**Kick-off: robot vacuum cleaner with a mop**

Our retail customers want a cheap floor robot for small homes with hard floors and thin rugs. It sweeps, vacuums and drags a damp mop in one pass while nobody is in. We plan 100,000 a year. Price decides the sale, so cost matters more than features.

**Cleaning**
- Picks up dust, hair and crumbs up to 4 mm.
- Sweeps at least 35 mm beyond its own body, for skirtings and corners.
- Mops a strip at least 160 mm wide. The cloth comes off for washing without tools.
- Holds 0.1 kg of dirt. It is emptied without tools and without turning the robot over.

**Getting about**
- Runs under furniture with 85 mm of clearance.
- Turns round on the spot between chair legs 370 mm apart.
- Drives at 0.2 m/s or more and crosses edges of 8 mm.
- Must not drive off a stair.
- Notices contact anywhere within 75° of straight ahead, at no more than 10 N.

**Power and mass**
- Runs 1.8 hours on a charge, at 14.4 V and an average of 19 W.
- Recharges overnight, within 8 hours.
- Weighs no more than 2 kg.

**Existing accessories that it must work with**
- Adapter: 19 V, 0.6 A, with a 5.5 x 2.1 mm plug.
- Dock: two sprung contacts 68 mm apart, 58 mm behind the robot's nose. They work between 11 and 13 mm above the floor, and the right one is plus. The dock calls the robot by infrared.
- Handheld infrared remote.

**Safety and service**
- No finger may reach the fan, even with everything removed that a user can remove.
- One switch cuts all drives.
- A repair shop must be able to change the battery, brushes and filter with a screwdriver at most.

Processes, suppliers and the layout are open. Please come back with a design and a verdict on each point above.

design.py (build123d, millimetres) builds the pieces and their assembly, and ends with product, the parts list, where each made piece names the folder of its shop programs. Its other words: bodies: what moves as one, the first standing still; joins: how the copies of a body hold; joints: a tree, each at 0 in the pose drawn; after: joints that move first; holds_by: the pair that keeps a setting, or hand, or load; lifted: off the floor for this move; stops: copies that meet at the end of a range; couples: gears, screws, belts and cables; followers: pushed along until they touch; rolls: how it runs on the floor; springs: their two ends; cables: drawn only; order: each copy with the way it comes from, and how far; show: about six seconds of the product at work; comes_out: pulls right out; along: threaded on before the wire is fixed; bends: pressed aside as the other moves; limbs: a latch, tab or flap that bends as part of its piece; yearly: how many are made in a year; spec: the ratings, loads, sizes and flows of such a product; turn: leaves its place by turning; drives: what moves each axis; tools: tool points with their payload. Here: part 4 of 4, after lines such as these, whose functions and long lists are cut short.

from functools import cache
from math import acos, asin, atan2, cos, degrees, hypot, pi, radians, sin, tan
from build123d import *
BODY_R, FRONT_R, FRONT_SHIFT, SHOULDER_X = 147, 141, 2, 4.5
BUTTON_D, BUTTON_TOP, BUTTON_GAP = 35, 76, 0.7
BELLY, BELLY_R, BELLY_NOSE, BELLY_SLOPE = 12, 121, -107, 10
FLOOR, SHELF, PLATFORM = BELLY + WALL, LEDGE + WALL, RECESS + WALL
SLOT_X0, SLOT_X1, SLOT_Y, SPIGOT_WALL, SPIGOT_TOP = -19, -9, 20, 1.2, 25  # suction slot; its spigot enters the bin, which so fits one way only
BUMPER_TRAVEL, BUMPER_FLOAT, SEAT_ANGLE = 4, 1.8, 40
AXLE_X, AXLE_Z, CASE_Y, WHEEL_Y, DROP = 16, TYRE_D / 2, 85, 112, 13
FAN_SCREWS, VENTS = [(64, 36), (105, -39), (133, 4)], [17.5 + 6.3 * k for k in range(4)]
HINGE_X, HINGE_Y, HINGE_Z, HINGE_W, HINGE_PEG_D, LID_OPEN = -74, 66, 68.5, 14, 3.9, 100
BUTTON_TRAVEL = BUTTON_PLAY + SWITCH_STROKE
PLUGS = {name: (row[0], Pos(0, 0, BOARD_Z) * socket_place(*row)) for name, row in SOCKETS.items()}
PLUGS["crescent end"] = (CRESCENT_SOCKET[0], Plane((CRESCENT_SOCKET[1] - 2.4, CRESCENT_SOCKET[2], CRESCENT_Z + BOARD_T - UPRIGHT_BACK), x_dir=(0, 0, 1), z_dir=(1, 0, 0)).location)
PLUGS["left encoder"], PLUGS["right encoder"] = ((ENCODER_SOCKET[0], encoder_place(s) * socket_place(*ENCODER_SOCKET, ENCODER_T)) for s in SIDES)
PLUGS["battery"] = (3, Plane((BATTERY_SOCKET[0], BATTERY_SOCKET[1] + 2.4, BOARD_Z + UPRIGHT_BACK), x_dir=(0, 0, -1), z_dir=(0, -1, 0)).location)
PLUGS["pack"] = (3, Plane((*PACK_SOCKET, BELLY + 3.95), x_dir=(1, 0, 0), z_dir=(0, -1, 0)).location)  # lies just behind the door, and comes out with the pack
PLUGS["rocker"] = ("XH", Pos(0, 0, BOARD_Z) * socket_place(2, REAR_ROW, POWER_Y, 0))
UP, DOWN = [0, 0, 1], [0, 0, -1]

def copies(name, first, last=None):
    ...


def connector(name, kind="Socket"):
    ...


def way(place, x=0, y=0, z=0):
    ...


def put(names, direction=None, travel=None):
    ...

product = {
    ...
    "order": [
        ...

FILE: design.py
        put("@left wheel drive", UP, 65), put("@right wheel drive", UP, 65), put(["Left wheel cover-1", "Right wheel cover-1"], UP, 40), put(copies("Cover screw", 1, 6), UP, 40),
        put(copies("Wheel spring", 1, 2), UP, 15), *(put([f"Drop switch-{s}", f"Switch leaf-{s}"], UP, 15) for s in (1, 2)), put(copies("Switch screw", 1, 4), UP, 20),
        put(["Fan motor-1", "Fan motor shaft-1"], DOWN, 40), put(copies("Fan motor screw", 1, 2), UP, 30), put("Impeller-1", UP, 30),
        put("@fan cover", UP, 30), put(copies("Fan cover screw", 1, 3), UP, 30), put("Motor cover-1", DOWN, 25), put(copies("Door screw", 3, 4), DOWN, 15),
        put(copies("Light gate", 1, 2), UP, 35), put(copies("Gate screw", 1, 2), UP, 35),
        put(copies("Bumper lever", 1, 2), UP, 35), put(copies("Lever spring", 1, 2), UP, 35), put(copies("Lever screw", 1, 2), UP, 35),
        put("@sensor board", UP, 25), put(copies("Board screw", 1, 4), UP, 25), put("@main board", UP, 20), put(copies("Board screw", 5, 8), UP, 20),
        *(put(connector(name, "Plug"), way(place, x=1), 6) for name, (_, place) in PLUGS.items() if name not in ("battery", "pack")),
        put("Battery-1", DOWN, 45), put("@pack lead", DOWN, 15), put("Battery door-1", DOWN, 10), put(copies("Door screw", 1, 2), DOWN, 15),
        put(copies("Ferrite ring", 1, 2), UP, 15),  # they are threaded on the brush leads before these are crimped, and come in with them
        put("@bin", UP, 55), put("@top", UP, 30), put(copies("Shell screw", 1, 6), DOWN, 60),
        put("@bumper", [-1, 0, 0], 150), put("Bumper strip-1", DOWN, 20), put(copies("Strip screw", 1, 4), DOWN, 20), put(copies("Tab screw", 1, 3), DOWN, 20),
        put("@left brush", DOWN, 20), put("@right brush", DOWN, 20), put(copies("Hub screw", 3, 4), DOWN, 25), put("@mop", DOWN, 40),
    ],
    "show": [
        {"move": {"button": BUTTON_TRAVEL}, "seconds": 0.3}, {"move": {"button": 0}, "seconds": 0.2},
        {"move": {"roll": 300, "left brush": 1080, "right brush": 1080, "fan": 7200, "flap": 60}, "seconds": 2, "steady": True},
        {"move": {"bumper.slide": BUMPER_TRAVEL, "roll": 304, "left brush": 1200, "right brush": 1200, "fan": 8000}, "seconds": 0.2},
        {"move": {"bumper.slide": 0, "roll": 200, "caster": 180, "left brush": 1620, "right brush": 1620, "fan": 10800}, "seconds": 1},
        {"move": {"left suspension": DROP, "right suspension": DROP, "flap": 0}, "seconds": 0.5}, {"move": {"left suspension": 0, "right suspension": 0}, "seconds": 0.4},
        {"move": {"lid": LID_OPEN}, "seconds": 0.8}, {"move": {"bin": 62}, "seconds": 0.6},
        {"move": {"latch": 5}, "seconds": 0.1}, {"move": {"bin cover": 100}, "seconds": 0.5}, {"move": {"bin cover": 0}, "seconds": 0.4}, {"move": {"latch": 0}, "seconds": 0.1},
        {"move": {"bin": 0}, "seconds": 0.5}, {"move": {"lid": 0}, "seconds": 0.6},
    ],
    "spec": {"size": [None, None, BUTTON_TOP], "grams": 2000, "volts": 14.4, "watts": 19, "run_hours": 1.8,
             "flows": [{"of": "air", "bar": 0.012, "in": [(SLOT_X0 + SLOT_X1) / 2, 0, BELLY - 1], "out": [BODY_R - 5, VENTS[1], PLATFORM + 6], "open": {"flap": 60}}]},
}
